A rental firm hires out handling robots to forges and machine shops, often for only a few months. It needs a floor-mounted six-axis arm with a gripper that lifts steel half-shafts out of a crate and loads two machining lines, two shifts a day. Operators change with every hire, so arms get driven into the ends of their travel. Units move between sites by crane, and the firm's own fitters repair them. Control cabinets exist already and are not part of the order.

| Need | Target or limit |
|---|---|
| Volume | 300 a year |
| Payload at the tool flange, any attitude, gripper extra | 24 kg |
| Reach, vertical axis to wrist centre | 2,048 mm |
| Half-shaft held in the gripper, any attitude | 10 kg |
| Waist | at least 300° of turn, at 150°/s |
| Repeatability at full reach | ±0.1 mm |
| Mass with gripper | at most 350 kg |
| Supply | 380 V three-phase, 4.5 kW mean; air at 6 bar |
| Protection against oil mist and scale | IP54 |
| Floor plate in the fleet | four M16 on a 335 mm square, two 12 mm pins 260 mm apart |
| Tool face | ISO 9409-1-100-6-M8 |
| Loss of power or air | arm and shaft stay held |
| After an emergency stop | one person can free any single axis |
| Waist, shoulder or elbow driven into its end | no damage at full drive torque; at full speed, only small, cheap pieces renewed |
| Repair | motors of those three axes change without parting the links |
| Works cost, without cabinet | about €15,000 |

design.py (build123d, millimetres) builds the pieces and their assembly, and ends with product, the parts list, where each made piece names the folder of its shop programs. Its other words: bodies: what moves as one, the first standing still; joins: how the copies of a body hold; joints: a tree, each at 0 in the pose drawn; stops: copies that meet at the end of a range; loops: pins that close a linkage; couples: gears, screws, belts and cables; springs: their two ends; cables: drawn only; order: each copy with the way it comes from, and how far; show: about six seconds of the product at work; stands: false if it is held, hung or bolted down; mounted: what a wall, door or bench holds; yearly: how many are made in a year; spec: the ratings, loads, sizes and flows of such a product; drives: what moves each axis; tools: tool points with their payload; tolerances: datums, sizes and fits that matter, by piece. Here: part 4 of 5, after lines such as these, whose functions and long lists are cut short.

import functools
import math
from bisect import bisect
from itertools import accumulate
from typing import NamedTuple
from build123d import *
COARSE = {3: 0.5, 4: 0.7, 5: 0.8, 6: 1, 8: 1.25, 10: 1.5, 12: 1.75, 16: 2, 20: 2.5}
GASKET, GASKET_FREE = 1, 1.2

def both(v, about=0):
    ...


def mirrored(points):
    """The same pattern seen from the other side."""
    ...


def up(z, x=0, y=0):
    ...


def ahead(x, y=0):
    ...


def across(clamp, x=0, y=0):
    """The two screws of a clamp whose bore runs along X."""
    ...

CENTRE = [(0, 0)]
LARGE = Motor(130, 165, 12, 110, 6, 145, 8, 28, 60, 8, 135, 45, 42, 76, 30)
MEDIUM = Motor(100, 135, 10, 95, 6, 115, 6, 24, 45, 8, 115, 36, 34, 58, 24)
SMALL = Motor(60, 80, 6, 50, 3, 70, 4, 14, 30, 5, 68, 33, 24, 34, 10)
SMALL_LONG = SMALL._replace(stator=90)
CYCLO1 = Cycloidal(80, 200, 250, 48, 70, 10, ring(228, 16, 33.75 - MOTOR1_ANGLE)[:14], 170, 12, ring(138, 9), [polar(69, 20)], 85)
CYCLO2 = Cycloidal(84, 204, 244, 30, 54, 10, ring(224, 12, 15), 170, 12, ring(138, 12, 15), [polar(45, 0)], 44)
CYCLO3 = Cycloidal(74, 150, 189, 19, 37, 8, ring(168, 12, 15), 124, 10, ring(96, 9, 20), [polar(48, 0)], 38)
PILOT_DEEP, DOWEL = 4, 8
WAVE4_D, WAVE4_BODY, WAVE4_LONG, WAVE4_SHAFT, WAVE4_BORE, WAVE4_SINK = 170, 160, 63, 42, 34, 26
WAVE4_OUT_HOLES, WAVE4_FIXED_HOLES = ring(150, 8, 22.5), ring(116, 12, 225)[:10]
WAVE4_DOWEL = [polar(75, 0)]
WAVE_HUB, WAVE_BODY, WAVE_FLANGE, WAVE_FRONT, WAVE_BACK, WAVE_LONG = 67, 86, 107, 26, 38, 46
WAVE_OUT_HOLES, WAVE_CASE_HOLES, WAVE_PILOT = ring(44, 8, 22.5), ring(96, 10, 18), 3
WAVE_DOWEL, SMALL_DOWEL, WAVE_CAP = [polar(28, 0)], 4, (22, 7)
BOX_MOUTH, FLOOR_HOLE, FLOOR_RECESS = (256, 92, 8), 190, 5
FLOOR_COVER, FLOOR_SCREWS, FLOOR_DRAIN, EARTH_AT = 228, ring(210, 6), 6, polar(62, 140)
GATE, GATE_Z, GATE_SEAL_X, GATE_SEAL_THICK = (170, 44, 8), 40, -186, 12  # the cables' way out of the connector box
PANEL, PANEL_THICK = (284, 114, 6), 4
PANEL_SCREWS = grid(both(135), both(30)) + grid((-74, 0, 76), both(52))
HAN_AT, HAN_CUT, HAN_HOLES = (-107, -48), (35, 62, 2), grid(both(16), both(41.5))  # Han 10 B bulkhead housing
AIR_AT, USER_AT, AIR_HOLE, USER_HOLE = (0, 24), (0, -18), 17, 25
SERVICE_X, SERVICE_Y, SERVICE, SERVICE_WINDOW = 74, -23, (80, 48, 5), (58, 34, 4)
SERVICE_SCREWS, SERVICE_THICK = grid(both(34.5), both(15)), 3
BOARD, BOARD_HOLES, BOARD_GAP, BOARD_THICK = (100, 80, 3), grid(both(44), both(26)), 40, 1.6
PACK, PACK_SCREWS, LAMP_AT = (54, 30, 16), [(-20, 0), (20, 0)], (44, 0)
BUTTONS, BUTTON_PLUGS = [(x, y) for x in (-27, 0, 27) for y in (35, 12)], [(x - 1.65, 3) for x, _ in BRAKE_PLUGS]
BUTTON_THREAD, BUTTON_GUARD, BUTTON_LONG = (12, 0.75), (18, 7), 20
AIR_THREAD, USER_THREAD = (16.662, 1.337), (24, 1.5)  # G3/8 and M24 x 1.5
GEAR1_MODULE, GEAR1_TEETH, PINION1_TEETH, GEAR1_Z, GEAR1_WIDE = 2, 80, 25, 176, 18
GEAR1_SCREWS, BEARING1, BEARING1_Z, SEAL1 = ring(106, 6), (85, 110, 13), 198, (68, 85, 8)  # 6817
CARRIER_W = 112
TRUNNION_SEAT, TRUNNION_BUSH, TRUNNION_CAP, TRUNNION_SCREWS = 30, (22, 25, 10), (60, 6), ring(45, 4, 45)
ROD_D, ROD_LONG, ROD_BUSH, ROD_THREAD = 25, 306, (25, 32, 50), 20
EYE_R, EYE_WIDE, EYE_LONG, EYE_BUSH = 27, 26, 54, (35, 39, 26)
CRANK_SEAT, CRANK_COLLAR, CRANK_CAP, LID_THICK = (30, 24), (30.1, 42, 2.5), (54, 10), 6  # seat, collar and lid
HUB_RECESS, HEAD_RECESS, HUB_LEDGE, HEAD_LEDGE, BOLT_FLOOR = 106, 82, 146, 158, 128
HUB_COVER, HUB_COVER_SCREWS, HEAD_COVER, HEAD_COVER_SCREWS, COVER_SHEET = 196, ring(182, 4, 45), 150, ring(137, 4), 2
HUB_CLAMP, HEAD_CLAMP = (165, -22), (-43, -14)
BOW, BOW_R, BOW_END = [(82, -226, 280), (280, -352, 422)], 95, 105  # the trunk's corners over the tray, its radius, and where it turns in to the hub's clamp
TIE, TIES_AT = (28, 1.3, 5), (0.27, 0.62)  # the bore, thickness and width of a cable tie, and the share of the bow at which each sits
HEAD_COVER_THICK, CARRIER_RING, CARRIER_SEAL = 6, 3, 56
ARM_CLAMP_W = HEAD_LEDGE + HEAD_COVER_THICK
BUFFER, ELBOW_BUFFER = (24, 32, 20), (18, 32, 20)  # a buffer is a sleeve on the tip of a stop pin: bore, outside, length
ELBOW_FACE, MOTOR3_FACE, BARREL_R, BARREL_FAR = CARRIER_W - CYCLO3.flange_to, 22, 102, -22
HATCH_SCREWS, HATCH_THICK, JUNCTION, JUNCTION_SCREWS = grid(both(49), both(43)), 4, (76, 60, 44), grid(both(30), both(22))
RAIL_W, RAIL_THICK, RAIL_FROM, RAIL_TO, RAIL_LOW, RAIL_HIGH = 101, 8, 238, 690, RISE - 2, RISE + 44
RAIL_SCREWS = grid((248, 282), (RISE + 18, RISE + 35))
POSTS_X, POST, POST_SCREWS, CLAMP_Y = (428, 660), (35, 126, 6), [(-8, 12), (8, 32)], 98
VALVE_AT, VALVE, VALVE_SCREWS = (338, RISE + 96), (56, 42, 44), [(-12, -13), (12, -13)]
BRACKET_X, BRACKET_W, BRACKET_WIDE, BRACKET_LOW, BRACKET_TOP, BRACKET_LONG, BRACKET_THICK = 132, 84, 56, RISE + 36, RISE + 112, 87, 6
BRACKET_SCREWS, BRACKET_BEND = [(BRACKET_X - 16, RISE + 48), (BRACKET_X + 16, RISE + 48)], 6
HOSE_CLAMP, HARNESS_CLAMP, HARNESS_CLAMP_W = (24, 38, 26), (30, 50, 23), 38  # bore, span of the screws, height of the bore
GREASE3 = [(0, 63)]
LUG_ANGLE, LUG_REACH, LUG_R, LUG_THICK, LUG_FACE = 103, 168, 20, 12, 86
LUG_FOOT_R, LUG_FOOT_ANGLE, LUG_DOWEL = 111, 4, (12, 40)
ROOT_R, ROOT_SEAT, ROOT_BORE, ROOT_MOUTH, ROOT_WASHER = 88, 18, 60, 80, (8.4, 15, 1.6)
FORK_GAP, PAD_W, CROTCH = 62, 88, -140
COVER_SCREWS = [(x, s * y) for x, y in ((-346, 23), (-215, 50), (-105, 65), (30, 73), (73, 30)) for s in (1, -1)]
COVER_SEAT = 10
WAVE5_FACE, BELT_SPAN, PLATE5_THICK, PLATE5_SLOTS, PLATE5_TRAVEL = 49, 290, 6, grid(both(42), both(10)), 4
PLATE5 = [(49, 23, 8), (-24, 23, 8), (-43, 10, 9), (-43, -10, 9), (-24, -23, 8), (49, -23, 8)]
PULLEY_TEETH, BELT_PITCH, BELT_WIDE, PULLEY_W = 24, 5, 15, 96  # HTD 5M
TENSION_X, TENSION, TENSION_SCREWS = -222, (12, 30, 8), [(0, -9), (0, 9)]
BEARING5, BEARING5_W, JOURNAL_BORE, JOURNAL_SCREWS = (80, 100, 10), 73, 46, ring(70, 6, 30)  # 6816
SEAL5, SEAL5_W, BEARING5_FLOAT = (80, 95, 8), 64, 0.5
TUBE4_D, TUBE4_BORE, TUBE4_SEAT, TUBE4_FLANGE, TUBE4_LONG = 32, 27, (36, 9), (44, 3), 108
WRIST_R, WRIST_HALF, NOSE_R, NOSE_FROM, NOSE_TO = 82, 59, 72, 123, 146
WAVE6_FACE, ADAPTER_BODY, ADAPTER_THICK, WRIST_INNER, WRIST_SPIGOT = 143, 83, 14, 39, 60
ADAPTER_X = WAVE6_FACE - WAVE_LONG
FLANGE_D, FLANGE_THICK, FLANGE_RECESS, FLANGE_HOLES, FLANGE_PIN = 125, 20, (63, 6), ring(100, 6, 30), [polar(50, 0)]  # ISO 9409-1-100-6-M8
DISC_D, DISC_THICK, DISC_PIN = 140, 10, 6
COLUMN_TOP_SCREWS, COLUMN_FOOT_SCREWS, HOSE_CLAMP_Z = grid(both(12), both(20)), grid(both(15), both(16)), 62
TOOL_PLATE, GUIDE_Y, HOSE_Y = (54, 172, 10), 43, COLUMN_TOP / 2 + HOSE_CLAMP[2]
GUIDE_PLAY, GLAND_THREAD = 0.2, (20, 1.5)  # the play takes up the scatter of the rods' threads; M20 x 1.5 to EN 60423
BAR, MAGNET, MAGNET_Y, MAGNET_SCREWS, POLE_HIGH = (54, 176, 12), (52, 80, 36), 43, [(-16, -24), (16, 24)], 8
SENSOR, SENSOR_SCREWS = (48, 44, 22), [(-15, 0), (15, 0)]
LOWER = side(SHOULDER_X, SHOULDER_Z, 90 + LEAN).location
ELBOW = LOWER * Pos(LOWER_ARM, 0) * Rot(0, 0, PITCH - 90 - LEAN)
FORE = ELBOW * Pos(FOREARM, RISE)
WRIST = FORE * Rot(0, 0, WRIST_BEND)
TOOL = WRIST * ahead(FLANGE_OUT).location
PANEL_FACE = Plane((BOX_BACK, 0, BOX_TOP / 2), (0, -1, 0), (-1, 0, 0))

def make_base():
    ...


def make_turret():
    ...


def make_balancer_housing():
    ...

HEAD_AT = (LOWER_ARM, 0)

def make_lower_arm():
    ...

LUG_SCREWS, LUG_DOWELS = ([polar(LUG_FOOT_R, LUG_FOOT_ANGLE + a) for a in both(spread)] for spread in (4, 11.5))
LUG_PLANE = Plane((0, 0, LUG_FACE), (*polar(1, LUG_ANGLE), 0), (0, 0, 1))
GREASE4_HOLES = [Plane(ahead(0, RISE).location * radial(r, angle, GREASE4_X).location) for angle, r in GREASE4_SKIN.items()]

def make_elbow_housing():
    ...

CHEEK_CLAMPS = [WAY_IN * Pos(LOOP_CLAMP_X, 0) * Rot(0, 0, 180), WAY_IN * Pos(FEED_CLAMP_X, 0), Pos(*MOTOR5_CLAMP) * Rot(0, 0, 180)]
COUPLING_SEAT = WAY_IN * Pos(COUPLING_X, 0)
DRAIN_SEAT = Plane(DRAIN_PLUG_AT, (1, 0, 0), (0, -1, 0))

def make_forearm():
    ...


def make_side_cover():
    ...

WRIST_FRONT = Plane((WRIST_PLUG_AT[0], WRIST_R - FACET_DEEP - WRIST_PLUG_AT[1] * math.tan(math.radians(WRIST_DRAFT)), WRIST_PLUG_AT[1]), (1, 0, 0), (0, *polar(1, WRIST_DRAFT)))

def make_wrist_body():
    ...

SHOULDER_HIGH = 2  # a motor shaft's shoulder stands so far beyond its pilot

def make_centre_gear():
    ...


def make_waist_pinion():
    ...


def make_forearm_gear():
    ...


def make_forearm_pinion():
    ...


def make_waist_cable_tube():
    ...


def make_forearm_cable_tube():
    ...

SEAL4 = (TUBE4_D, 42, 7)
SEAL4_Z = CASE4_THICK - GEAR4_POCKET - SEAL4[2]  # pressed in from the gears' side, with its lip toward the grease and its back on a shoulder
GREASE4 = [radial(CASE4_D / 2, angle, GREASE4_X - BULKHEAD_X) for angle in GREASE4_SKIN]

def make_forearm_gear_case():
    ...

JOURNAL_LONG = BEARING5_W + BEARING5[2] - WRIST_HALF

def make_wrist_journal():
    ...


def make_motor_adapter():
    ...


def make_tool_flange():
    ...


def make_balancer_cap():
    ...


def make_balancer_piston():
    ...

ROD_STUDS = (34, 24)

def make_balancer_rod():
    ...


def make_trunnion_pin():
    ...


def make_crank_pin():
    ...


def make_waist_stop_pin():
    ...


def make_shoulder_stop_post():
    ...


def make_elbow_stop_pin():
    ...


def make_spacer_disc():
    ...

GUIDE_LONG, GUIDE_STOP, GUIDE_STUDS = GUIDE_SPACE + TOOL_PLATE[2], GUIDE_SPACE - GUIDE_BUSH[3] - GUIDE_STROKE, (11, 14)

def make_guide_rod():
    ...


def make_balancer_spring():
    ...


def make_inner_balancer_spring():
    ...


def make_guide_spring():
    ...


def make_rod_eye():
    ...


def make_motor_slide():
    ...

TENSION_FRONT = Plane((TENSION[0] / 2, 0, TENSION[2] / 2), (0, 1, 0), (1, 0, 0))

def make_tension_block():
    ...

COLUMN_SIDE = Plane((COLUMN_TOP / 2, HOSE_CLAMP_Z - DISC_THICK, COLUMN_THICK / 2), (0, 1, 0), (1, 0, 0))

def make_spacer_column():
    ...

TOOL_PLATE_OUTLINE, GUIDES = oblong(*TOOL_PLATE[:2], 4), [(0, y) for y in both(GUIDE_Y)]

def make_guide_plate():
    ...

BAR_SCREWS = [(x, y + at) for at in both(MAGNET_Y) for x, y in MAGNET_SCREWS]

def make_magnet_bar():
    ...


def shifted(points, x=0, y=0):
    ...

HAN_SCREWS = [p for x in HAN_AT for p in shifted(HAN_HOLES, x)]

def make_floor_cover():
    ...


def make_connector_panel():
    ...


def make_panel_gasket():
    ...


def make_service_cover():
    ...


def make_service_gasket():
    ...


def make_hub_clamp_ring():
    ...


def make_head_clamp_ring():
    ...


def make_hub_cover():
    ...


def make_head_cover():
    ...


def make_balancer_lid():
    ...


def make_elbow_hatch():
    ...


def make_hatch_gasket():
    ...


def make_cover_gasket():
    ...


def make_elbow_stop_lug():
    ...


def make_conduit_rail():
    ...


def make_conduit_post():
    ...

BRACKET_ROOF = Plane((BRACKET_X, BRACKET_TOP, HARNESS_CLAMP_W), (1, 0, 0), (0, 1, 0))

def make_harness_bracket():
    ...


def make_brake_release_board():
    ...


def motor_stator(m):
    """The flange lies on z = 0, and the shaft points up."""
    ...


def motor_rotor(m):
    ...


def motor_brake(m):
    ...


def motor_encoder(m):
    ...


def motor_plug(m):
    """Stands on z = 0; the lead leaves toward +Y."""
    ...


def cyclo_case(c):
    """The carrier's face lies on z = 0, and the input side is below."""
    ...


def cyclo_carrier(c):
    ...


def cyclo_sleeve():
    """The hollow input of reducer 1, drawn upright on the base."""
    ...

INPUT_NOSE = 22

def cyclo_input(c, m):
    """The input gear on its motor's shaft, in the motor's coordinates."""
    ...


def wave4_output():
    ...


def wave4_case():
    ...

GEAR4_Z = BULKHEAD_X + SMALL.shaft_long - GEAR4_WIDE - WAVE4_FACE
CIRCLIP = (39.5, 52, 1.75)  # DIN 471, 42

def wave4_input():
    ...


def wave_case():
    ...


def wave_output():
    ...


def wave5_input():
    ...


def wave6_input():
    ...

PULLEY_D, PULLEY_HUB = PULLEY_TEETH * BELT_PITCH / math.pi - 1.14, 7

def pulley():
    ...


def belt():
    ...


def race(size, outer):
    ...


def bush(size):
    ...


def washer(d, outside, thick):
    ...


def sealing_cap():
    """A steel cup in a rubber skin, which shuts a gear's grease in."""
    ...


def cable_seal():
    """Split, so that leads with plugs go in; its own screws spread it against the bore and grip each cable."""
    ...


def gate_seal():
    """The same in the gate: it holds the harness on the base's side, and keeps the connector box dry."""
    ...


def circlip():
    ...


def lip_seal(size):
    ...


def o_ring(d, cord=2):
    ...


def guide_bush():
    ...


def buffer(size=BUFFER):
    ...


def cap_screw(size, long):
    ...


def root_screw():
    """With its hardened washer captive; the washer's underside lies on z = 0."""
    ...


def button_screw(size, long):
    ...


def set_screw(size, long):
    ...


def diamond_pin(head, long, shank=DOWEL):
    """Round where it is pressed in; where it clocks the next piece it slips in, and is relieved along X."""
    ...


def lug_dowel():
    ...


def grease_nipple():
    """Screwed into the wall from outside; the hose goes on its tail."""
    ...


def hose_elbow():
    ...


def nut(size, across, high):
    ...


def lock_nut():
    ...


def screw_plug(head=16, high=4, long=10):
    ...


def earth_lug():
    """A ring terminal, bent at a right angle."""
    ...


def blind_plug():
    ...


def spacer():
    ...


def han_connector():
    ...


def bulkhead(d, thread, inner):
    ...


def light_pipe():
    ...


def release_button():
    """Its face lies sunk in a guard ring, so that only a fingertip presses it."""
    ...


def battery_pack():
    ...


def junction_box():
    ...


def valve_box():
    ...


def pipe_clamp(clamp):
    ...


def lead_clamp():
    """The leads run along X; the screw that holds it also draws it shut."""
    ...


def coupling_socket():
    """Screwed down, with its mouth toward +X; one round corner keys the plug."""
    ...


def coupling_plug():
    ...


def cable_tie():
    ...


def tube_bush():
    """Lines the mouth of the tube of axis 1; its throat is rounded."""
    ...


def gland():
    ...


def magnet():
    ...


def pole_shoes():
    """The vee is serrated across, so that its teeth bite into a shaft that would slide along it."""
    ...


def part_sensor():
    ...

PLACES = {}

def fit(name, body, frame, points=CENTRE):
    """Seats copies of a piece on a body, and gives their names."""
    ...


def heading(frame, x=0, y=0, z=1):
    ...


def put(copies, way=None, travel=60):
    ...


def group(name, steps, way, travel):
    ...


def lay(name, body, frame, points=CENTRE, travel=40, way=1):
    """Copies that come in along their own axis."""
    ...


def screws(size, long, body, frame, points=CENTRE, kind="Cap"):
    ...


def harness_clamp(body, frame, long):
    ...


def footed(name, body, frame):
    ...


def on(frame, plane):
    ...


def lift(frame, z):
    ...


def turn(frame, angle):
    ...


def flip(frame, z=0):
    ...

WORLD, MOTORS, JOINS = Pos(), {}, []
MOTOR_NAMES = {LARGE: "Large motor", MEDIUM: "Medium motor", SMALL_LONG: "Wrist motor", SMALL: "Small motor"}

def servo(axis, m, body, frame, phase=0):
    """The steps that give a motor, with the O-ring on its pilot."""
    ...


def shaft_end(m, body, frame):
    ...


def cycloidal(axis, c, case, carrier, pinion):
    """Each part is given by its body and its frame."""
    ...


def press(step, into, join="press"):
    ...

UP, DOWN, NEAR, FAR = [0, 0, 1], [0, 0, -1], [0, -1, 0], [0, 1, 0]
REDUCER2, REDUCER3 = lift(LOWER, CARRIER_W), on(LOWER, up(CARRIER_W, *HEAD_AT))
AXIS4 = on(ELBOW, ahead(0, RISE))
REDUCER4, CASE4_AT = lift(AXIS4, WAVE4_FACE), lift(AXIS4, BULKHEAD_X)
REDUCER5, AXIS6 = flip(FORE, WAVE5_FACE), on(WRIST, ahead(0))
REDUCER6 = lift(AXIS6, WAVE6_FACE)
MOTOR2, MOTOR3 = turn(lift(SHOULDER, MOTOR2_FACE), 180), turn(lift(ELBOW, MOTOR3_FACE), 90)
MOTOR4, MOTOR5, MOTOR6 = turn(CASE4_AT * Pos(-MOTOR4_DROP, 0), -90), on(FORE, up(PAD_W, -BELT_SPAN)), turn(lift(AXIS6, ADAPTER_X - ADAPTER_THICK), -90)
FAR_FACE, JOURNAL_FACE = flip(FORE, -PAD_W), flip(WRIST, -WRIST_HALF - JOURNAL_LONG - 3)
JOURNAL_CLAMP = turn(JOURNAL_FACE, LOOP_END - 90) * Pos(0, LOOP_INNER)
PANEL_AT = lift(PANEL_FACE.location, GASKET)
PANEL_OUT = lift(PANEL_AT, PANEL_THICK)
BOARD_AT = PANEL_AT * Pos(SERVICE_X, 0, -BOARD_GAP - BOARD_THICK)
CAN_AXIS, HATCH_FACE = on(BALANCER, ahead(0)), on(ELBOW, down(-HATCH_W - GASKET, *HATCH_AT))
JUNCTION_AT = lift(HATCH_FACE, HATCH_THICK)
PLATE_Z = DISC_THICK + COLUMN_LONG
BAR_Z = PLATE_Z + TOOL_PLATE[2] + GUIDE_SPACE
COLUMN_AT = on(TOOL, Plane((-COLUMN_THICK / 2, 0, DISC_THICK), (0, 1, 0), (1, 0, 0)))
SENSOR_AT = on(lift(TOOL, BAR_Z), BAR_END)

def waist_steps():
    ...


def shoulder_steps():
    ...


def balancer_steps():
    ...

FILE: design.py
def elbow_steps():
    gear4, pinion4, head, lug = turn(lift(REDUCER4, GEAR4_Z), 180), turn(MOTOR4, -90), on(LOWER, up(0, *HEAD_AT)), on(ELBOW, LUG_PLANE)
    return [
        *group("elbow", [
            put(fit("Elbow housing", "elbow", ELBOW)),
            *group("reducer 3", cycloidal(3, CYCLO3, ("elbow", lift(ELBOW, CARRIER_W)), ("lower arm", REDUCER3), ("rotor 3", MOTOR3)), NEAR, 90),
            screws(8, 30, "elbow", lift(ELBOW, CARRIER_W - CYCLO3.flange_from), CYCLO3.case_holes),
            lay("Grease plug", "elbow", flip(ELBOW, MOTOR3_FACE), GREASE3),
            *group("motor 3", servo(3, MEDIUM, "elbow", MOTOR3), FAR, 170),
            screws(6, 20, "elbow", flip(MOTOR3, -MEDIUM.flange), MEDIUM.holes),
            screws(8, 40, "rotor 3", lift(MOTOR3, MEDIUM.shaft_long + INPUT_NOSE)),
            lay("Elbow stop lug", "elbow", lug),
            screws(8, 25, "elbow", lift(lug, LUG_THICK), LUG_SCREWS),
            press(lay("Lug dowel", "elbow", lift(lug, LUG_THICK - LUG_DOWEL[1]), LUG_DOWELS, 50), "Elbow housing-1"),
            # motor 4 and its gear case are one cartridge, which comes out forward once the forearm and reducer 4 are off
            *group("drive 4", [
                put(fit("Forearm gear case", "elbow", CASE4_AT)),
                press(lay("Forearm seal", "elbow", lift(CASE4_AT, SEAL4_Z)), "Forearm gear case-1"),
                *group("motor 4", [
                    *servo(4, SMALL_LONG, "elbow", MOTOR4, -90),
                    lay("Forearm pinion", "rotor 4", lift(pinion4, SMALL.pilot_high + SHOULDER_HIGH)),
                    *shaft_end(SMALL, "rotor 4", MOTOR4),
                ], heading(AXIS4, z=-1), 45),
                screws(4, 12, "elbow", flip(MOTOR4, -SMALL.flange), SMALL.holes),
            ], heading(AXIS4), 250),
            *group("reducer 4", [
                put([*fit("Reducer 4 case", "elbow", REDUCER4), *fit("Reducer 4 output", "forearm", REDUCER4), *fit("Reducer 4 input", "gear 4", turn(REDUCER4, 180))]),
                lay("Forearm gear", "gear 4", gear4, way=-1),
                lay("Circlip", "gear 4", lift(gear4, -CIRCLIP[2]), way=-1),
            ], heading(AXIS4), 100),
            screws(6, 90, "elbow", lift(REDUCER4, -WAVE4_SINK), WAVE4_FIXED_HOLES),
            *[lay("Taper plug", "elbow", on(CASE4_AT, plane.offset(-1))) for plane in GREASE4],
            *[press(lay("Blind plug", "elbow", on(ELBOW, plane), travel=15), "Elbow housing-1") for plane in GREASE4_HOLES],
            press(lay("Diamond pin 8", "forearm", lift(REDUCER4, -10), WAVE4_DOWEL), "Reducer 4 output-1"),
            press(lay("Forearm cable tube", "forearm", REDUCER4, travel=TUBE4_LONG + 10), "Reducer 4 output-1"),
        ], FAR, 40),
        lay("Head clamp ring", "lower arm", lift(head, BOLT_FLOOR), travel=100),
        screws(10, 35, "lower arm", lift(head, BOLT_FLOOR + CARRIER_RING), CYCLO3.carrier_holes),
        lay("Grease plug", "lower arm", lift(head, BOLT_FLOOR)),
        lay("Head cover", "lower arm", lift(head, HEAD_LEDGE), travel=75),
        screws(4, 12, "lower arm", lift(head, ARM_CLAMP_W), HEAD_COVER_SCREWS, "Button"),
    ]


def wrist_steps():
    journal, tension = flip(WRIST, -WRIST_HALF), on(FORE, up(PAD_W, TENSION_X))
    bearing = lift(journal, BEARING5_W - WRIST_HALF)
    pulleys = [("rotor 5", on(FORE, up(PULLEY_W, -BELT_SPAN))), ("pulley 5", lift(FORE, PULLEY_W))]
    return [
        *group("forearm", [
            put(fit("Forearm", "forearm", FORE)),
            lay("Grease plug", "forearm", on(FORE, DRAIN_SEAT)),
            press(lay("Wrist seal", "forearm", lift(FORE, -SEAL5_W - SEAL5[2]), way=-1), "Forearm-1"),
            put(fit("Wrist body", "wrist", WRIST), heading(AXIS4), 180),
            *group("reducer 5", [
                put([*fit("Reducer 5 case", "forearm", REDUCER5), *fit("Reducer 5 output", "wrist", flip(WRIST, WAVE5_FACE)), *fit("Reducer 5 input", "pulley 5", REDUCER5)]),
                press(lay("Diamond pin 4", "wrist", flip(WRIST, WAVE5_FACE + 5), WAVE_DOWEL), "Reducer 5 output-1"),
            ], NEAR, 50),
            screws(5, 25, "forearm", lift(FORE, WAVE5_FACE + WAVE_BACK), WAVE_CASE_HOLES),
            screws(8, 25, "wrist", flip(WRIST, WRIST_INNER), WAVE_OUT_HOLES),
            *group("journal", [
                put(fit("Wrist journal", "wrist", journal)),
                put([*fit("Wrist bearing inner ring", "wrist", bearing), *fit("Wrist bearing outer ring", "forearm", bearing)], NEAR, 35),
            ], FAR, 45),
            screws(4, 40, "wrist", lift(journal, JOURNAL_LONG + 3), JOURNAL_SCREWS),
            *group("motor 5", [
                *servo(5, SMALL_LONG, "forearm", MOTOR5),
                lay("Motor slide", "forearm", MOTOR5),
                screws(4, 12, "forearm", flip(MOTOR5, -SMALL.flange), SMALL.holes),
            ], NEAR, 150),
            screws(5, 16, "forearm", lift(MOTOR5, PLATE5_THICK), PLATE5_SLOTS),
            lay("Tension block", "forearm", tension),
            screws(4, 16, "forearm", lift(tension, TENSION[2]), TENSION_SCREWS),
            screws(4, 20, "forearm", on(FORE * Pos(PLATE5[0][0] + PLATE5[0][2] - BELT_SPAN + 20 - TENSION[0] / 2, 0, PAD_W), TENSION_FRONT)),
            *[step for body, frame in pulleys for step in (lay("Pulley", body, frame), screws(4, 6, body, on(frame, Plane((0, SMALL.shaft / 2 + 5.99, PULLEY_HUB / 2), (1, 0, 0), (0, 1, 0))), kind="Set"))],
            {"put": fit("Toothed belt", "forearm", lift(FORE, PULLEY_W + PULLEY_HUB + 1.5)), "in_place": "wound"},  # endless: it slides on together with its flanged pulleys
        ], heading(AXIS4), 30),
        *[{"put": fit("Root screw M8x35, thread lock", "forearm", lift(REDUCER4, ROOT_SEAT), [(x, y)]), "path": [[50 * v for v in heading(REDUCER4)], [60 * v for v in heading(REDUCER4, x, y, 0)]]}
          for x, y in WAVE4_OUT_HOLES],
        # motor 6 is plugged on the bench; the tails of its leads are fed out through the journal and drawn along as it goes in, and it comes out the same way
        *group("drive 6", [
            *servo(6, SMALL, "wrist", MOTOR6, 90),
            lay("Motor adapter", "wrist", lift(AXIS6, ADAPTER_X)),
            screws(4, 12, "wrist", flip(MOTOR6, -SMALL.flange), SMALL.holes),
            put([*fit("Reducer 6 case", "wrist", REDUCER6), *fit("Reducer 6 output", "flange", REDUCER6), *fit("Reducer 6 input", "rotor 6", REDUCER6)], heading(AXIS6), 40),
            *shaft_end(SMALL, "rotor 6", MOTOR6),
        ], heading(AXIS6), 210),
        screws(5, 30, "wrist", lift(REDUCER6, -WAVE_FRONT), WAVE_CASE_HOLES),
        press(lay("Blind plug", "wrist", on(WRIST, WRIST_FRONT), travel=15), "Wrist body-1"),
        press(lay("Sealing cap", "flange", lift(REDUCER6, -WAVE_CAP[1] - 1)), "Reducer 6 output-1"),
        press(lay("Diamond pin 4", "flange", lift(REDUCER6, -5), WAVE_DOWEL), "Reducer 6 output-1"),
        lay("Tool flange", "flange", TOOL),
        screws(8, 25, "flange", lift(TOOL, -FLANGE_RECESS[1] - 9), WAVE_OUT_HOLES),
        *footed("Lead clamp", "wrist", JOURNAL_CLAMP),
        *footed("Coupling socket", "forearm", FAR_FACE * COUPLING_SEAT),
        put(fit("Coupling plug", "forearm", FAR_FACE * COUPLING_SEAT), heading(FAR_FACE * COUPLING_SEAT, 1, 0, 0), 15),
        *[step for place in CHEEK_CLAMPS for step in footed("Lead clamp", "forearm", FAR_FACE * place)],
        *[step for frame in (FORE, flip(FORE)) for step in (
            lay("Cover gasket", "forearm", lift(frame, PAD_W + (GASKET - GASKET_FREE) / 2)),
            lay("Side cover", "forearm", lift(frame, PAD_W + GASKET)),
            screws(4, 20, "forearm", lift(frame, PAD_W + GASKET + COVER_SEAT), COVER_SCREWS))],
    ]


def harness_steps():
    service, rail, bracket = PANEL_OUT * Pos(SERVICE_X, SERVICE_Y, GASKET), lift(ELBOW, RAIL_W), on(ELBOW, BRACKET_ROOF)
    posts = [rail * Pos(x, RAIL_LOW, RAIL_THICK) for x in POSTS_X]
    bow = FilletPolyline(*BOW, (LOWER * Pos(BOW_END, HUB_CLAMP[1], ARM_CLAMP_W + HARNESS_CLAMP[2])).position, radius=BOW_R)
    return [
        lay("Floor cover", "base", flip(WORLD, FLOOR_RECESS)),
        screws(4, 10, "base", flip(WORLD, FLOOR_RECESS - COVER_SHEET), FLOOR_SCREWS, "Button"),
        press(lay("Gate seal", "base", on(WORLD, ahead(GATE_SEAL_X)), travel=150, way=-1), "Base-1"),
        lay("Panel gasket", "base", lift(PANEL_FACE.location, (GASKET - GASKET_FREE) / 2)),
        *group("panel", [
            put(fit("Connector panel", "base", PANEL_AT)),
            lay("Motor connector", "base", PANEL_OUT, [(HAN_AT[0], 0)]),
            lay("Signal connector", "base", PANEL_OUT, [(HAN_AT[1], 0)]),
            screws(4, 8, "base", lift(PANEL_OUT, 4), HAN_SCREWS, "Button"),
            lay("Air inlet", "base", PANEL_OUT, [AIR_AT]),
            lay("Air inlet nut", "base", flip(PANEL_AT * Pos(*AIR_AT))),
            lay("User socket", "base", PANEL_OUT, [USER_AT]),
            lay("User socket nut", "base", flip(PANEL_AT * Pos(*USER_AT))),
            lay("Release button", "base", PANEL_OUT, shifted(BUTTONS, SERVICE_X)),
            lay("Release button nut", "base", flip(PANEL_AT), mirrored(shifted(BUTTONS, SERVICE_X))),
            press(lay("Light pipe", "base", PANEL_OUT, shifted([LAMP_AT], SERVICE_X), 50), "Connector panel-1", "glue"),
            lay("Board spacer", "base", flip(PANEL_AT * Pos(SERVICE_X, 0)), BOARD_HOLES),
            lay("Brake release board", "base", BOARD_AT, way=-1),
            screws(3, 10, "base", flip(BOARD_AT), BOARD_HOLES),
        ], heading(PANEL_AT), 60),
        screws(4, 12, "base", PANEL_OUT, PANEL_SCREWS, "Button"),
        lay("Service gasket", "base", lift(service, -(GASKET + GASKET_FREE) / 2)),
        *group("service cover", [
            put(fit("Service cover", "base", service)),
            lay("Encoder battery", "base", flip(service)),
            screws(3, 10, "base", lift(service, SERVICE_THICK), PACK_SCREWS),
        ], heading(PANEL_AT), 40),
        screws(4, 8, "base", lift(service, SERVICE_THICK), SERVICE_SCREWS, "Button"),
        lay("Hatch gasket", "elbow", lift(HATCH_FACE, -(GASKET + GASKET_FREE) / 2)),
        lay("Elbow hatch", "elbow", HATCH_FACE),
        screws(4, 12, "elbow", JUNCTION_AT, HATCH_SCREWS),
        lay("Junction box", "elbow", JUNCTION_AT),
        screws(4, 12, "elbow", lift(JUNCTION_AT, 8), JUNCTION_SCREWS),
        lay("Harness bracket", "elbow", ELBOW, travel=100),
        screws(6, 16, "elbow", lift(ELBOW, BRACKET_W + BRACKET_THICK), BRACKET_SCREWS),
        *harness_clamp("elbow", bracket, 16),
        *harness_clamp("lower arm", on(LOWER, up(ARM_CLAMP_W, *HUB_CLAMP)), 20),
        *harness_clamp("lower arm", on(LOWER * Pos(*HEAD_AT), up(ARM_CLAMP_W, *HEAD_CLAMP)), 16),
        *[{"put": fit("Cable tie", "turret", Plane(bow @ t, (bow % t).cross(Vector(UP)), bow % t).offset(-TIE[2] / 2)), "in_place": "wound"} for t in TIES_AT],
        *group("rail", [
            put(fit("Conduit rail", "elbow", rail)),
            lay("Valve box", "elbow", rail, [VALVE_AT], way=-1),
            screws(5, 16, "elbow", lift(rail, RAIL_THICK), shifted(VALVE_SCREWS, *VALVE_AT)),
            *[step for post in posts for step in (
                lay("Conduit post", "elbow", post),
                screws(5, 12, "elbow", lift(post, POST[2]), POST_SCREWS),
                lay("Conduit clamp", "elbow", flip(post * Pos(0, CLAMP_Y))),
                screws(5, 16, "elbow", flip(post * Pos(0, CLAMP_Y), -10), across(HOSE_CLAMP)))],
        ], NEAR, 80),
        screws(6, 16, "elbow", lift(rail, RAIL_THICK), RAIL_SCREWS),
    ]


def tool_steps():
    guide, bar, clamp = lift(TOOL, PLATE_Z), lift(TOOL, BAR_Z), on(COLUMN_AT, COLUMN_SIDE)
    magnets = [bar * Pos(0, y, BAR[2]) for y in both(MAGNET_Y)]
    return [
        press(lay("Stepped diamond pin", "flange", lift(TOOL, -10), FLANGE_PIN), "Tool flange-1"),
        *group("spacer", [
            put(fit("Spacer column", "flange", COLUMN_AT)),
            lay("Spacer disc", "flange", TOOL, way=-1),
            screws(6, 20, "flange", flip(TOOL, 2), COLUMN_TOP_SCREWS),
        ], heading(TOOL), 30),
        screws(8, 25, "flange", lift(TOOL, DISC_THICK), FLANGE_HOLES),
        lay("Conduit clamp", "flange", clamp),
        screws(5, 20, "flange", lift(clamp, 10), across(HOSE_CLAMP)),
        *group("guide plate", [
            put(fit("Guide plate", "flange", guide)),
            press(lay("Guide bush", "flange", lift(guide, TOOL_PLATE[2]), GUIDES), "Guide plate-1"),
            lay("Conduit gland", "flange", flip(guide * Pos(0, HOSE_Y))),
        ], heading(TOOL), 30),
        screws(6, 20, "flange", lift(guide, TOOL_PLATE[2]), COLUMN_FOOT_SCREWS),
        *group("gripper", [
            put(fit("Magnet bar", "gripper", bar)),
            *[put([*fit("Magnet", "gripper", frame), *fit("Pole shoe", "gripper", lift(frame, MAGNET[2]))], heading(TOOL), 20) for frame in magnets],
            screws(6, 20, "gripper", flip(bar), mirrored(BAR_SCREWS)),
            lay("Part sensor", "gripper", SENSOR_AT),
            screws(4, 16, "gripper", lift(SENSOR_AT, 8), SENSOR_SCREWS),
            lay("Guide rod", "gripper", flip(bar), GUIDES),
            lay("Guide spring", "gripper", flip(bar), GUIDES, 100),
        ], heading(TOOL), 50),
        lay("Guide washer", "gripper", flip(guide), GUIDES, 15),
        lay("Guide nut", "gripper", flip(guide, -2), GUIDES, 13),
    ]


ORDER = [*waist_steps(), *shoulder_steps(), *balancer_steps(), *elbow_steps(), *wrist_steps(), *harness_steps(), *tool_steps()]
JOINS += [["Centre bearing inner ring-1", "Reducer 1 input-1", "press"], ["Wrist bearing inner ring-1", "Wrist journal-1", "press"]]
JOINS += [[pin, "Lower arm-1", "glue"] for pin in ("Shoulder stop post-1", "Elbow stop pin-1", "Elbow stop pin-2")]  # retaining compound, which lets go when heated


def at(name, piece):
    return [place * piece for _, place in PLACES[name]]


if __name__ == "__main__":
    assembly = Compound(children=[
        *at("Base", make_base()),  # Base
        *at("Turret", make_turret()),  # Turret
        *at("Waist seal", lip_seal(SEAL1)),  # Waist seal
        *at("Reducer 1 case", cyclo_case(CYCLO1)),  # Reducer 1 case
        *at("Reducer 1 carrier", cyclo_carrier(CYCLO1)),  # Reducer 1 carrier
        *at("Reducer 1 input", cyclo_sleeve()),  # Reducer 1 input
        *at("Diamond pin 8", diamond_pin(DOWEL, 20)),  # Diamond pin 8
        *at("Centre gear", make_centre_gear()),  # Centre gear
        *at("Centre bearing inner ring", race(BEARING1, False)),  # Centre bearing inner ring
        *at("Centre bearing outer ring", race(BEARING1, True)),  # Centre bearing outer ring
        *at("Waist buffer", buffer()),  # Waist buffer
        *at("Waist stop pin", make_waist_stop_pin()),  # Waist stop pin
        *at("Waist cable seal", cable_seal()),  # Waist cable seal
        *at("Waist grease nipple", grease_nipple()),  # Waist grease nipple
        *at("Grease hose elbow", hose_elbow()),  # Grease hose elbow
        *at("Grease plug", screw_plug()),  # Grease plug
        *at("Harness clamp", pipe_clamp(HARNESS_CLAMP)),  # Harness clamp
        *at("Waist cable tube", make_waist_cable_tube()),  # Waist cable tube
        *at("Tube bush", tube_bush()),  # Tube bush
        *at("Earth lug", earth_lug()),  # Earth lug
        *at("Large motor stator", motor_stator(LARGE)),  # Large motor stator
        *at("Large motor rotor", motor_rotor(LARGE)),  # Large motor rotor
        *at("Large motor brake", motor_brake(LARGE)),  # Large motor brake
        *at("Large motor encoder", motor_encoder(LARGE)),  # Large motor encoder
        *at("Large motor plug", motor_plug(LARGE)),  # Large motor plug
        *at("Waist pinion", make_waist_pinion()),  # Waist pinion
        *at("Large end washer", washer(8.4, 34, 3)),  # Large end washer
        *at("Reducer 2 case", cyclo_case(CYCLO2)),  # Reducer 2 case
        *at("Reducer 2 carrier", cyclo_carrier(CYCLO2)),  # Reducer 2 carrier
        *at("Reducer 2 input", cyclo_input(CYCLO2, LARGE)),  # Reducer 2 input
        *at("Lower arm", make_lower_arm()),  # Lower arm
        *at("Shoulder stop post", make_shoulder_stop_post()),  # Shoulder stop post
        *at("Shoulder buffer", buffer()),  # Shoulder buffer
        *at("Elbow buffer", buffer(ELBOW_BUFFER)),  # Elbow buffer
        *at("Elbow stop pin", make_elbow_stop_pin()),  # Elbow stop pin
        *at("Hub clamp ring", make_hub_clamp_ring()),  # Hub clamp ring
        *at("Hub grease cap", screw_plug(33, 24)),  # Hub grease cap
        *at("Hub cover", make_hub_cover()),  # Hub cover
        *at("Balancer housing", make_balancer_housing()),  # Balancer housing
        *at("Trunnion bush", bush(TRUNNION_BUSH)),  # Trunnion bush
        *at("Balancer rod", make_balancer_rod()),  # Balancer rod
        *at("Balancer piston", make_balancer_piston()),  # Balancer piston
        *at("Piston nut", nut(ROD_THREAD, 30, 18)),  # Piston nut
        *at("Balancer spring", make_balancer_spring()),  # Balancer spring
        *at("Inner balancer spring", make_inner_balancer_spring()),  # Inner balancer spring
        *at("Balancer cap", make_balancer_cap()),  # Balancer cap
        *at("Rod bush", bush(ROD_BUSH)),  # Rod bush
        *at("Rod eye", make_rod_eye()),  # Rod eye
        *at("Eye bush", bush(EYE_BUSH)),  # Eye bush
        *at("Balancer lid", make_balancer_lid()),  # Balancer lid
        *at("Breather", screw_plug(long=LID_THICK)),  # Breather
        *at("Trunnion pin", make_trunnion_pin()),  # Trunnion pin
        *at("Crank pin", make_crank_pin()),  # Crank pin
        *at("Crank collar", washer(*CRANK_COLLAR)),  # Crank collar
        *at("Elbow housing", make_elbow_housing()),  # Elbow housing
        *at("Reducer 3 case", cyclo_case(CYCLO3)),  # Reducer 3 case
        *at("Reducer 3 carrier", cyclo_carrier(CYCLO3)),  # Reducer 3 carrier
        *at("Reducer 3 input", cyclo_input(CYCLO3, MEDIUM)),  # Reducer 3 input
        *at("Medium motor stator", motor_stator(MEDIUM)),  # Medium motor stator
        *at("Medium motor rotor", motor_rotor(MEDIUM)),  # Medium motor rotor
        *at("Medium motor brake", motor_brake(MEDIUM)),  # Medium motor brake
        *at("Medium motor encoder", motor_encoder(MEDIUM)),  # Medium motor encoder
        *at("Medium motor plug", motor_plug(MEDIUM)),  # Medium motor plug
        *at("Elbow stop lug", make_elbow_stop_lug()),  # Elbow stop lug
        *at("Lug dowel", lug_dowel()),  # Lug dowel
        *at("Taper plug", set_screw(10, 8)),  # Taper plug
        *at("Forearm gear case", make_forearm_gear_case()),  # Forearm gear case
        *at("Forearm seal", lip_seal(SEAL4)),  # Forearm seal
        *at("Small motor stator", motor_stator(SMALL)),  # Small motor stator
        *at("Small motor rotor", motor_rotor(SMALL)),  # Small motor rotor
        *at("Small motor brake", motor_brake(SMALL)),  # Small motor brake
        *at("Small motor encoder", motor_encoder(SMALL)),  # Small motor encoder
        *at("Small motor plug", motor_plug(SMALL)),  # Small motor plug
        *at("Wrist motor stator", motor_stator(SMALL_LONG)),  # Wrist motor stator
        *at("Wrist motor rotor", motor_rotor(SMALL_LONG)),  # Wrist motor rotor
        *at("Wrist motor brake", motor_brake(SMALL_LONG)),  # Wrist motor brake
        *at("Wrist motor encoder", motor_encoder(SMALL_LONG)),  # Wrist motor encoder
        *at("Wrist motor plug", motor_plug(SMALL_LONG)),  # Wrist motor plug
        *at("Forearm pinion", make_forearm_pinion()),  # Forearm pinion
        *at("Small end washer", washer(5.3, 20, 2)),  # Small end washer
        *at("Reducer 4 case", wave4_case()),  # Reducer 4 case
        *at("Reducer 4 output", wave4_output()),  # Reducer 4 output
        *at("Reducer 4 input", wave4_input()),  # Reducer 4 input
        *at("Forearm gear", make_forearm_gear()),  # Forearm gear
        *at("Circlip", circlip()),  # Circlip
        *at("Forearm cable tube", make_forearm_cable_tube()),  # Forearm cable tube
        *at("Head clamp ring", make_head_clamp_ring()),  # Head clamp ring
        *at("Head cover", make_head_cover()),  # Head cover
        *at("Forearm", make_forearm()),  # Forearm
        *at("Wrist seal", lip_seal(SEAL5)),  # Wrist seal
        *at("Wrist body", make_wrist_body()),  # Wrist body
        *at("Reducer 5 case", wave_case()),  # Reducer 5 case
        *at("Reducer 5 output", wave_output()),  # Reducer 5 output
        *at("Reducer 5 input", wave5_input()),  # Reducer 5 input
        *at("Wrist journal", make_wrist_journal()),  # Wrist journal
        *at("Wrist bearing inner ring", race(BEARING5, False)),  # Wrist bearing inner ring
        *at("Wrist bearing outer ring", race(BEARING5, True)),  # Wrist bearing outer ring
        *at("Motor slide", make_motor_slide()),  # Motor slide
        *at("Tension block", make_tension_block()),  # Tension block
        *at("Pulley", pulley()),  # Pulley
        *at("Toothed belt", belt()),  # Toothed belt
        *at("Root screw M8x35, thread lock", root_screw()),  # Root screw M8x35, thread lock
        *at("Diamond pin 4", diamond_pin(SMALL_DOWEL, 10, SMALL_DOWEL)),  # Diamond pin 4
        *at("Motor adapter", make_motor_adapter()),  # Motor adapter
        *at("Reducer 6 case", wave_case()),  # Reducer 6 case
        *at("Reducer 6 output", wave_output()),  # Reducer 6 output
        *at("Reducer 6 input", wave6_input()),  # Reducer 6 input
        *at("Blind plug", blind_plug()),  # Blind plug
        *at("Sealing cap", sealing_cap()),  # Sealing cap
        *at("Tool flange", make_tool_flange()),  # Tool flange
        *at("Lead clamp", lead_clamp()),  # Lead clamp
        *at("Coupling socket", coupling_socket()),  # Coupling socket
        *at("Coupling plug", coupling_plug()),  # Coupling plug
        *at("Cover gasket", make_cover_gasket()),  # Cover gasket
        *at("Side cover", make_side_cover()),  # Side cover
        *at("Floor cover", make_floor_cover()),  # Floor cover
        *at("Panel gasket", make_panel_gasket()),  # Panel gasket

        *at("Connector panel", make_connector_panel()),  # Connector panel
        *at("Motor connector", han_connector()),  # Motor connector
        *at("Signal connector", han_connector()),  # Signal connector
        *at("Air inlet", bulkhead(AIR_HOLE, AIR_THREAD, 8)),  # Air inlet
        *at("Air inlet nut", nut(AIR_THREAD[0], 22, 5)),  # Air inlet nut
        *at("User socket", bulkhead(USER_HOLE, USER_THREAD, 20)),  # User socket
        *at("User socket nut", nut(USER_THREAD[0], 30, 5)),  # User socket nut
        *at("Board spacer", spacer()),  # Board spacer
        *at("Brake release board", make_brake_release_board()),  # Brake release board
        *at("Service gasket", make_service_gasket()),  # Service gasket
        *at("Service cover", make_service_cover()),  # Service cover
        *at("Gate seal", gate_seal()),  # Gate seal
        *at("Encoder battery", battery_pack()),  # Encoder battery
        *at("Light pipe", light_pipe()),  # Light pipe
        *at("Release button", release_button()),  # Release button
        *at("Release button nut", nut(BUTTON_THREAD[0], 15, 3)),  # Release button nut
        *at("Hatch gasket", make_hatch_gasket()),  # Hatch gasket
        *at("Elbow hatch", make_elbow_hatch()),  # Elbow hatch
        *at("Junction box", junction_box()),  # Junction box
        *at("Harness bracket", make_harness_bracket()),  # Harness bracket
        *at("Cable tie", cable_tie()),  # Cable tie
        *at("Conduit rail", make_conduit_rail()),  # Conduit rail
        *at("Valve box", valve_box()),  # Valve box
        *at("Conduit post", make_conduit_post()),  # Conduit post
        *at("Conduit clamp", pipe_clamp(HOSE_CLAMP)),  # Conduit clamp
        *at("Stepped diamond pin", diamond_pin(DISC_PIN, 17)),  # Stepped diamond pin
        *at("Spacer column", make_spacer_column()),  # Spacer column
        *at("Spacer disc", make_spacer_disc()),  # Spacer disc
        *at("Guide plate", make_guide_plate()),  # Guide plate
        *at("Guide bush", guide_bush()),  # Guide bush
        *at("Conduit gland", gland()),  # Conduit gland
        *at("Magnet bar", make_magnet_bar()),  # Magnet bar
        *at("Magnet", magnet()),  # Magnet
        *at("Pole shoe", pole_shoes()),  # Pole shoe
        *at("Part sensor", part_sensor()),  # Part sensor
        *at("Guide rod", make_guide_rod()),  # Guide rod
        *at("Guide spring", make_guide_spring()),  # Guide spring
        *at("Guide washer", washer(8.4, 20, 2)),  # Guide washer
        *at("Guide nut", lock_nut()),  # Guide nut
        *at("Button screw M4x8, thread lock", button_screw(4, 8)),  # Button screw M4x8, thread lock
        *at("Button screw M4x10, thread lock", button_screw(4, 10)),  # Button screw M4x10, thread lock
        *at("Button screw M4x12, thread lock", button_screw(4, 12)),  # Button screw M4x12, thread lock
        *at("Button screw M5x16, thread lock", button_screw(5, 16)),  # Button screw M5x16, thread lock
        *at("Cap screw M3x10", cap_screw(3, 10)),  # Cap screw M3x10
        *at("Cap screw M4x12, thread lock", cap_screw(4, 12)),  # Cap screw M4x12, thread lock
        *at("Cap screw M4x14, thread lock", cap_screw(4, 14)),  # Cap screw M4x14, thread lock
        *at("Cap screw M4x16, thread lock", cap_screw(4, 16)),  # Cap screw M4x16, thread lock
        *at("Cap screw M4x20, thread lock", cap_screw(4, 20)),  # Cap screw M4x20, thread lock
        *at("Cap screw M4x40, thread lock", cap_screw(4, 40)),  # Cap screw M4x40, thread lock
        *at("Cap screw M5x10, thread lock", cap_screw(5, 10)),  # Cap screw M5x10, thread lock
        *at("Cap screw M5x12, thread lock", cap_screw(5, 12)),  # Cap screw M5x12, thread lock
        *at("Cap screw M5x16, thread lock", cap_screw(5, 16)),  # Cap screw M5x16, thread lock
        *at("Cap screw M5x20, thread lock", cap_screw(5, 20)),  # Cap screw M5x20, thread lock
        *at("Cap screw M5x25, thread lock", cap_screw(5, 25)),  # Cap screw M5x25, thread lock
        *at("Cap screw M5x30, thread lock", cap_screw(5, 30)),  # Cap screw M5x30, thread lock
        *at("Cap screw M6x16, thread lock", cap_screw(6, 16)),  # Cap screw M6x16, thread lock
        *at("Cap screw M6x20, thread lock", cap_screw(6, 20)),  # Cap screw M6x20, thread lock
        *at("Cap screw M6x25, thread lock", cap_screw(6, 25)),  # Cap screw M6x25, thread lock
        *at("Cap screw M6x90, thread lock", cap_screw(6, 90)),  # Cap screw M6x90, thread lock
        *at("Cap screw M8x20, thread lock", cap_screw(8, 20)),  # Cap screw M8x20, thread lock
        *at("Cap screw M8x25, thread lock", cap_screw(8, 25)),  # Cap screw M8x25, thread lock
        *at("Cap screw M8x30, thread lock", cap_screw(8, 30)),  # Cap screw M8x30, thread lock
        *at("Cap screw M8x40, thread lock", cap_screw(8, 40)),  # Cap screw M8x40, thread lock
        *at("Cap screw M8x70, thread lock", cap_screw(8, 70)),  # Cap screw M8x70, thread lock
        *at("Cap screw M10x35, thread lock", cap_screw(10, 35)),  # Cap screw M10x35, thread lock
        *at("Cap screw M10x40, thread lock", cap_screw(10, 40)),  # Cap screw M10x40, thread lock
        *at("Cap screw M12x35, thread lock", cap_screw(12, 35)),  # Cap screw M12x35, thread lock
        *at("Cap screw M12x40, thread lock", cap_screw(12, 40)),  # Cap screw M12x40, thread lock
        *at("O-ring 10x2", o_ring(10)),  # O-ring 10x2
        *at("O-ring 56x2", o_ring(56)),  # O-ring 56x2
        *at("O-ring 65x2", o_ring(65)),  # O-ring 65x2
        *at("O-ring 92x2", o_ring(92)),  # O-ring 92x2
        *at("O-ring 107x2", o_ring(107)),  # O-ring 107x2
        *at("O-ring 147x2", o_ring(147)),  # O-ring 147x2
        *at("O-ring 197x2", o_ring(197)),  # O-ring 197x2
        *at("O-ring 201x2", o_ring(201)),  # O-ring 201x2
        *at("Set screw M4x6, thread lock", set_screw(4, 6)),  # Set screw M4x6, thread lock
    ])

# ---------------------------------------------------------------- pieces
RED, BLACK, GREY = "#b3141f paint", "#17181a paint", "#5c6168 paint"
IRON, ALLOY = "ductile iron", "aluminium A356"
BAR_ALLOY, GEAR_STEEL, SHEET_STEEL, PLATE_STEEL = "aluminium 6061-T6", "case-hardening steel 16MnCr5", "steel DC01", "mild steel S235"


def made(name, material, finish, **more):
    return {name: {"folder": name.lower().replace(" ", "_"), "material": material, "finish": finish, **more}}


def bought(name, what, finish, material, grams=None, threads=(), **more):
    return {name: {"bought": what, "finish": finish, "material": material, **({"grams": grams} if grams else {}), **({"threads": list(threads)} if threads else {}), **more}}


def female(size, points, z0, z1, pitch=None):
    return [{"male": False, "d": size, "pitch": pitch or COARSE[size], "from": [*p, z0], "to": [*p, z1]} for p in points]


def male(size, z0, z1, pitch=None):
    return [{**female(size, CENTRE, z0, z1, pitch)[0], "male": True}]


def motor_pieces(m, what, grams):
    name, shaft_thread = MOTOR_NAMES[m], female(m.shaft_tap, CENTRE, m.shaft_long, m.shaft_long - 2.5 * m.shaft_tap)
    return {**bought(f"{name} stator", what, BLACK, "electrical steel M270-35A", round(0.58 * grams)), **bought(f"{name} rotor", what, "steel", "steel C45", round(0.24 * grams), shaft_thread),
            **bought(f"{name} brake", what, "#2a2c2f paint", "steel C45", round(0.14 * grams)), **bought(f"{name} encoder", what, "black plastic", "PA6-GF30", round(0.02 * grams)),
            **bought(f"{name} plug", what, "aluminium", "aluminium A380")}


def cyclo_pieces(axis, c, what, grams, threads=()):
    return {**bought(f"Reducer {axis} case", what, "blackened steel" if c is CYCLO1 else RED, "alloy steel 42CrMo4", round(0.38 * grams)),
            **bought(f"Reducer {axis} carrier", what, "steel", "alloy steel 42CrMo4", round(0.57 * grams), female(c.carrier_screw, c.carrier_holes, 0, -2 * c.carrier_screw)),
            **bought(f"Reducer {axis} input", what, "steel", GEAR_STEEL, round(0.05 * grams), threads)}


def wave_pieces(axis, what, grams, threads):
    return {**bought(f"Reducer {axis} case", what, "blackened steel", "alloy steel 42CrMo4", round(0.5 * grams)), **bought(f"Reducer {axis} output", what, "steel", "alloy steel 42CrMo4", round(0.36 * grams), threads),
            **bought(f"Reducer {axis} input", what, "steel", "bearing steel 100Cr6", round(0.14 * grams))}


MAGNET_UNIT = "permanent magnet gripper, 1000 N, released by air, single-acting, with serrated, case-hardened vee shoe"
STANDARDS = {"Cap screw": "ISO4762", "Button screw": "ISO7380", "Set screw": "ISO4026", "O-ring": "ORING"}
PIECES = {
    **made("Base", IRON, BLACK), **made("Turret", IRON, RED), **made("Balancer housing", ALLOY, RED), **made("Lower arm", ALLOY, RED),
    **made("Elbow housing", ALLOY, RED), **made("Forearm", ALLOY, RED), **made("Side cover", ALLOY, RED), **made("Wrist body", ALLOY, RED),
    **made("Centre gear", GEAR_STEEL, "steel"), **made("Waist pinion", GEAR_STEEL, "steel"), **made("Forearm gear", GEAR_STEEL, "steel"), **made("Forearm pinion", GEAR_STEEL, "steel"),
    **made("Waist cable tube", "steel C45", "blackened steel"), **made("Forearm cable tube", "steel C45", "blackened steel"), **made("Forearm gear case", BAR_ALLOY, "aluminium"),
    **made("Wrist journal", "steel C45", "blackened steel"), **made("Motor adapter", BAR_ALLOY, "aluminium"), **made("Tool flange", "steel C45", "blackened steel"),
    **made("Motor slide", BAR_ALLOY, "aluminium"), **made("Tension block", BAR_ALLOY, "aluminium"),
    **made("Balancer cap", BAR_ALLOY, RED), **made("Balancer piston", "steel C45", "blackened steel"),
    **made("Balancer rod", "alloy steel 42CrMo4", "chrome", threads=male(ROD_THREAD, 0, -ROD_STUDS[0]) + male(ROD_THREAD, ROD_LONG, ROD_LONG + ROD_STUDS[1])),
    **made("Rod eye", "steel C45", RED, threads=[{"male": False, "d": ROD_THREAD, "pitch": COARSE[ROD_THREAD], "from": [-EYE_LONG, 0, EYE_WIDE / 2], "to": [ROD_STUDS[1] + 4 - EYE_LONG, 0, EYE_WIDE / 2]}]),
    **made("Trunnion pin", "alloy steel 42CrMo4", RED), **made("Crank pin", "alloy steel 42CrMo4", RED), **made("Balancer spring", "spring steel", "blackened steel"),
    **made("Balancer lid", PLATE_STEEL, RED), **made("Hub cover", SHEET_STEEL, RED), **made("Head cover", PLATE_STEEL, RED), **made("Elbow hatch", PLATE_STEEL, RED),
    **made("Hub clamp ring", "structural steel S355", "zinc steel"), **made("Head clamp ring", "structural steel S355", "zinc steel"),
    **made("Shoulder stop post", "alloy steel 42CrMo4", RED), **made("Waist stop pin", "alloy steel 42CrMo4", RED), **made("Elbow stop pin", "alloy steel 42CrMo4", "blackened steel"),
    **made("Inner balancer spring", "spring steel", "blackened steel"),
    **made("Service gasket", "rubber NBR", "black rubber"),
    **made("Floor cover", SHEET_STEEL, BLACK), **made("Connector panel", PLATE_STEEL, "zinc steel"), **made("Service cover", SHEET_STEEL, "zinc steel"),
    **made("Panel gasket", "rubber NBR", "black rubber"), **made("Hatch gasket", "rubber NBR", "black rubber"), **made("Cover gasket", "rubber NBR", "black rubber"),
    **made("Elbow stop lug", "structural steel S355", RED), **made("Harness bracket", PLATE_STEEL, RED), **made("Conduit rail", "structural steel S355", GREY), **made("Conduit post", PLATE_STEEL, GREY),
    **made("Brake release board", "FR4", "green"),
    **made("Spacer disc", BAR_ALLOY, "aluminium"), **made("Spacer column", BAR_ALLOY, "aluminium"), **made("Guide plate", BAR_ALLOY, "aluminium"),
    **made("Magnet bar", BAR_ALLOY, "aluminium", threads=female(8, GUIDES, 0, BAR[2])), **made("Guide spring", "spring steel", "#3f6f86 paint"),
    **made("Guide rod", "stainless steel 303", "stainless steel", threads=male(8, 0, -GUIDE_STUDS[0]) + male(8, GUIDE_LONG, GUIDE_LONG + GUIDE_STUDS[1])),
    **motor_pieces(LARGE, "AC servo motor 3 kW, 9.8 N m at 3000 rpm, 130 flange, with 24 V brake 20 N m and absolute encoder", 13000),
    **motor_pieces(MEDIUM, "AC servo motor 2 kW, 6.4 N m at 3000 rpm, 100 flange, with 24 V brake 7.8 N m and absolute encoder", 6800),
    **motor_pieces(SMALL_LONG, "AC servo motor 600 W, 1.91 N m at 3000 rpm, 60 flange, with 24 V brake 2 N m and absolute encoder", 2200),
    **motor_pieces(SMALL, "AC servo motor 400 W, 1.27 N m at 3000 rpm, 60 flange, with 24 V brake 1.5 N m and absolute encoder", 1700),
    **cyclo_pieces(1, CYCLO1, "hollow cycloidal reducer, 120C class, 36.75:1, 1176 N m, with angular contact main bearings and lip seal", 19500, female(6, GEAR1_SCREWS, GEAR1_Z, GEAR1_Z - 10)),
    **cyclo_pieces(2, CYCLO2, "cycloidal reducer, 125N class, 145:1, 1225 N m, with angular contact main bearings and lip seal", 15000),
    **cyclo_pieces(3, CYCLO3, "cycloidal reducer, 80N class, 141:1, 784 N m, with angular contact main bearings and lip seal", 9300),
    **wave_pieces(4, "hollow strain wave reducer, size 40, 50:1, with open input and crossed roller bearing", 5400, female(8, WAVE4_OUT_HOLES, 0, -18)),
    **wave_pieces(5, "strain wave reducer, size 25, 80:1, with input shaft and crossed roller bearing", 1600, female(8, WAVE_OUT_HOLES, 0, -17)),
    **wave_pieces(6, "strain wave reducer, size 25, 50:1, with crossed roller bearing", 1500, female(8, WAVE_OUT_HOLES, 0, -17)),
    **bought("Centre bearing inner ring", "ball bearing 6817, 85 x 110 x 13", "steel", "bearing steel 100Cr6", 120), **bought("Centre bearing outer ring", "ball bearing 6817, 85 x 110 x 13", "steel", "bearing steel 100Cr6", 150),
    **bought("Wrist bearing inner ring", "ball bearing 6816-2RS C3, 80 x 100 x 10", "steel", "bearing steel 100Cr6", 70), **bought("Wrist bearing outer ring", "ball bearing 6816-2RS C3, 80 x 100 x 10", "steel", "bearing steel 100Cr6", 80),
    **bought("Waist seal", "radial shaft seal 68 x 85 x 8", "black rubber", "rubber NBR", 30), **bought("Forearm seal", "radial shaft seal 32 x 42 x 7", "black rubber", "rubber NBR", 8),
    **bought("Wrist seal", "radial shaft seal 80 x 95 x 8", "black rubber", "rubber NBR", 28),
    **bought("Pulley", "toothed pulley HTD 5M, 24 teeth, bore 14 with keyway", "aluminium", BAR_ALLOY, 55, [{"male": False, "d": 4, "pitch": COARSE[4], "from": [0, 14, PULLEY_HUB / 2], "to": [0, 7, PULLEY_HUB / 2]}]),
    **bought("Toothed belt", "toothed belt HTD 700-5M-15", "black rubber", "rubber CR", 42),
    **bought("Root screw M8x35, thread lock", "socket cap screw M8 x 35, 12.9, with captive hardened washer, ISO 10644", "blackened steel", "alloy steel 42CrMo4", 20, male(8, -3, ROOT_WASHER[2] - 35)),
    **bought("Crank collar", "hardened support washer DIN 988, 30 x 42 x 2.5", "steel", "spring steel"), **bought("Lug dowel", "hardened dowel pin ISO 8734, 12 x 40", "steel", "bearing steel 100Cr6"),
    **bought("Diamond pin 4", "diamond locating pin 4 x 10, hardened and ground", "steel", "bearing steel 100Cr6"), **bought("Sealing cap", "end cap seal 22 x 7", "black rubber", "rubber NBR", 5),
    **bought("Waist cable seal", "split expanding cable transit, round 72, IP65", "black rubber", "rubber NBR", 110), **bought("Gate seal", "split expanding cable transit, 170 x 44, IP65", "black rubber", "rubber NBR", 150),
    **bought("Waist grease nipple", "bulkhead grease nipple M10 with hose tail", "brass", "brass C360", 18, male(10, 0, -10)),
    **bought("Grease hose elbow", "swivel hose elbow M8", "brass", "brass C360", 20, male(8, 0, -8)), **bought("Taper plug", "socket taper plug M10", "zinc steel", "steel C45", 4, male(10, 0, -8)),
    **bought("Circlip", "circlip DIN 471, 42 x 1.75", "blackened steel", "spring steel", 7, flexible=True),
    **bought("Large end washer", "shaft end washer 8.4 x 34 x 3", "blackened steel", "steel C45"), **bought("Small end washer", "washer 5.3 x 20 x 2", "blackened steel", "steel C45"),
    **bought("Guide washer", "washer 8.4 x 20 x 2", "stainless steel", "stainless steel 304"), "Guide nut": {"bought": "ISO7040 M8"},
    **bought("Piston nut", "prevailing torque nut ISO 7042 M20", "zinc steel", "bolt steel 23MnB4", 62, female(ROD_THREAD, CENTRE, 0, 18)),
    **bought("Trunnion bush", "self-lubricating bronze bush 22 x 25 x 10", "bronze", "phosphor bronze"), **bought("Rod bush", "self-lubricating bronze bush 25 x 32 x 50", "bronze", "phosphor bronze"),
    **bought("Eye bush", "self-lubricating bronze bush 35 x 39 x 26", "bronze", "phosphor bronze"), **bought("Guide bush", "flanged self-lubricating bronze bush 12 x 16 x 24", "brass", "phosphor bronze"),
    **{name: entry for axis, size, finish in (("Waist", BUFFER, "#b3141f rubber"), ("Shoulder", BUFFER, "#b3141f rubber"), ("Elbow", ELBOW_BUFFER, "#e0a51c rubber"))
       for name, entry in bought(f"{axis} buffer", "polyurethane buffer sleeve %g x %g x %g, 95 Shore A" % size, finish, "TPU").items()},
    **bought("Grease plug", "screw plug M10 with seal", "brass", "brass C360", 10, male(10, 0, -10)), **bought("Hub grease cap", "grease nipple M10 with screwed cap", RED, BAR_ALLOY, 45, male(10, 0, -10)),
    **bought("Breather", "sintered breather plug M10", "brass", "brass C360", 8, male(10, 0, -LID_THICK)), **bought("Earth lug", "ring terminal M5, 4 mm2, angled", "zinc steel", "copper", 3),
    **bought("Board spacer", "hexagon spacer M3 x 40, male and female", "brass", "brass C360", 8, male(3, 0, -PANEL_THICK) + female(3, CENTRE, BOARD_GAP, BOARD_GAP - 9)),
    **bought("Motor connector", "heavy connector, 10 B bulkhead housing with cable clamp frame, 9 contacts 40 A and 12 contacts 10 A, 830 V, and earth", "#8d9096 paint", "aluminium A380", 260),
    **bought("Signal connector", "heavy connector, 10 B bulkhead housing with cable clamp frame, 42 signal contacts 10 A", "#8d9096 paint", "aluminium A380", 240),
    **bought("Air inlet", "bulkhead air fitting G3/8", "brass", "brass C360", 55, male(AIR_THREAD[0], 0, -16, AIR_THREAD[1])), **bought("Air inlet nut", "lock nut G3/8", "brass", "brass C360", 9, female(AIR_THREAD[0], CENTRE, 0, 5, AIR_THREAD[1])),
    **bought("User socket", "round panel socket, 17 poles", "zinc steel", "zinc", 60, male(USER_THREAD[0], 0, -16, USER_THREAD[1])), **bought("User socket nut", "lock nut M24 x 1.5", "brass", "brass C360", 14, female(USER_THREAD[0], CENTRE, 0, 5, USER_THREAD[1])),
    **bought("Encoder battery", "encoder backup pack, primary cells 3.6 V 5.2 Ah, fused, with plug lead", "#2456a6 plastic", "ABS", 55, female(3, PACK_SCREWS, 0, 8)),
    **bought("Blind plug", "push-in blind plug for a hole of 14", "black rubber", "rubber NBR"),
    **bought("Light pipe", "light pipe 3 x 41", "clear", "PC"),
    **bought("Release button", "panel push button 12, momentary, 24 V 0.1 A, IP67, with guard ring and plug lead", "black plastic", "PA6-GF30", 7, male(BUTTON_THREAD[0], 0, -BUTTON_LONG, BUTTON_THREAD[1])),
    **bought("Release button nut", "lock nut M12 x 0.75", "brass", "brass C360", 2, female(BUTTON_THREAD[0], CENTRE, 0, 3, BUTTON_THREAD[1])),
    **bought("Diamond pin 8", "diamond locating pin 8 x 20, hardened and ground", "steel", "bearing steel 100Cr6"), **bought("Stepped diamond pin", "diamond locating pin, shank 8 x 10, head 6 x 7, hardened and ground", "steel", "bearing steel 100Cr6"),
    **bought("Junction box", "plug-in distributor for four servo axes, IP67", "black plastic", "PA6-GF30", 320),
    **bought("Valve box", "solenoid valve 3/2, 24 V 1 W, in a housing with sensor ports, IP65", "#7d848c paint", "aluminium A380", 300, female(5, VALVE_SCREWS, 0, -12)),
    **bought("Harness clamp", "two-shell cable clamp 30", "black plastic", "PA6"), **bought("Conduit clamp", "two-shell conduit guide 24, in which a conduit of 20 slides", "black plastic", "PA6"),
    **bought("Lead clamp", "stand-off cable clamp for two leads, 6 and 5, rubber-lined", "black plastic", "PA6"), **bought("Tube bush", "push-in end bush for a cable tube of 60 bore", "black plastic", "PA6"),
    **{name: entry for half in ("socket", "plug")
       for name, entry in bought(f"Coupling {half}", "keyed in-line connector with latch, 6 power contacts 8 A 400 V and 6 screened signal contacts", "black plastic", "PA6-GF30").items()},
    **bought("Cable tie", "cable tie 4.8 x 160", "black plastic", "PA6"),
    **bought("Conduit gland", "conduit fitting M20 x 1.5", "zinc steel", "brass C360", 45, male(GLAND_THREAD[0], 0, -TOOL_PLATE[2], GLAND_THREAD[1])),
    **bought("Magnet", MAGNET_UNIT, "#c9763a paint", BAR_ALLOY, 620, female(6, MAGNET_SCREWS, 0, 12)), **bought("Pole shoe", MAGNET_UNIT, "blackened steel", GEAR_STEEL, 150),
    **bought("Part sensor", "inductive part sensor 24 V with air and plug ports", "#8d9096 paint", "aluminium A380", 90),
    **{name: {"bought": f"{code} {name.split(',')[0].split()[-1]}"} for name in PLACES for kind, code in STANDARDS.items() if name.startswith(kind)},
}

# ---------------------------------------------------------------- joints and drives
RATIO1, RATIO2, RATIO3, RATIO4, RATIO5, RATIO6 = 36.75, 145, 141, 50, 80, 50
BODIES = {"base": []}
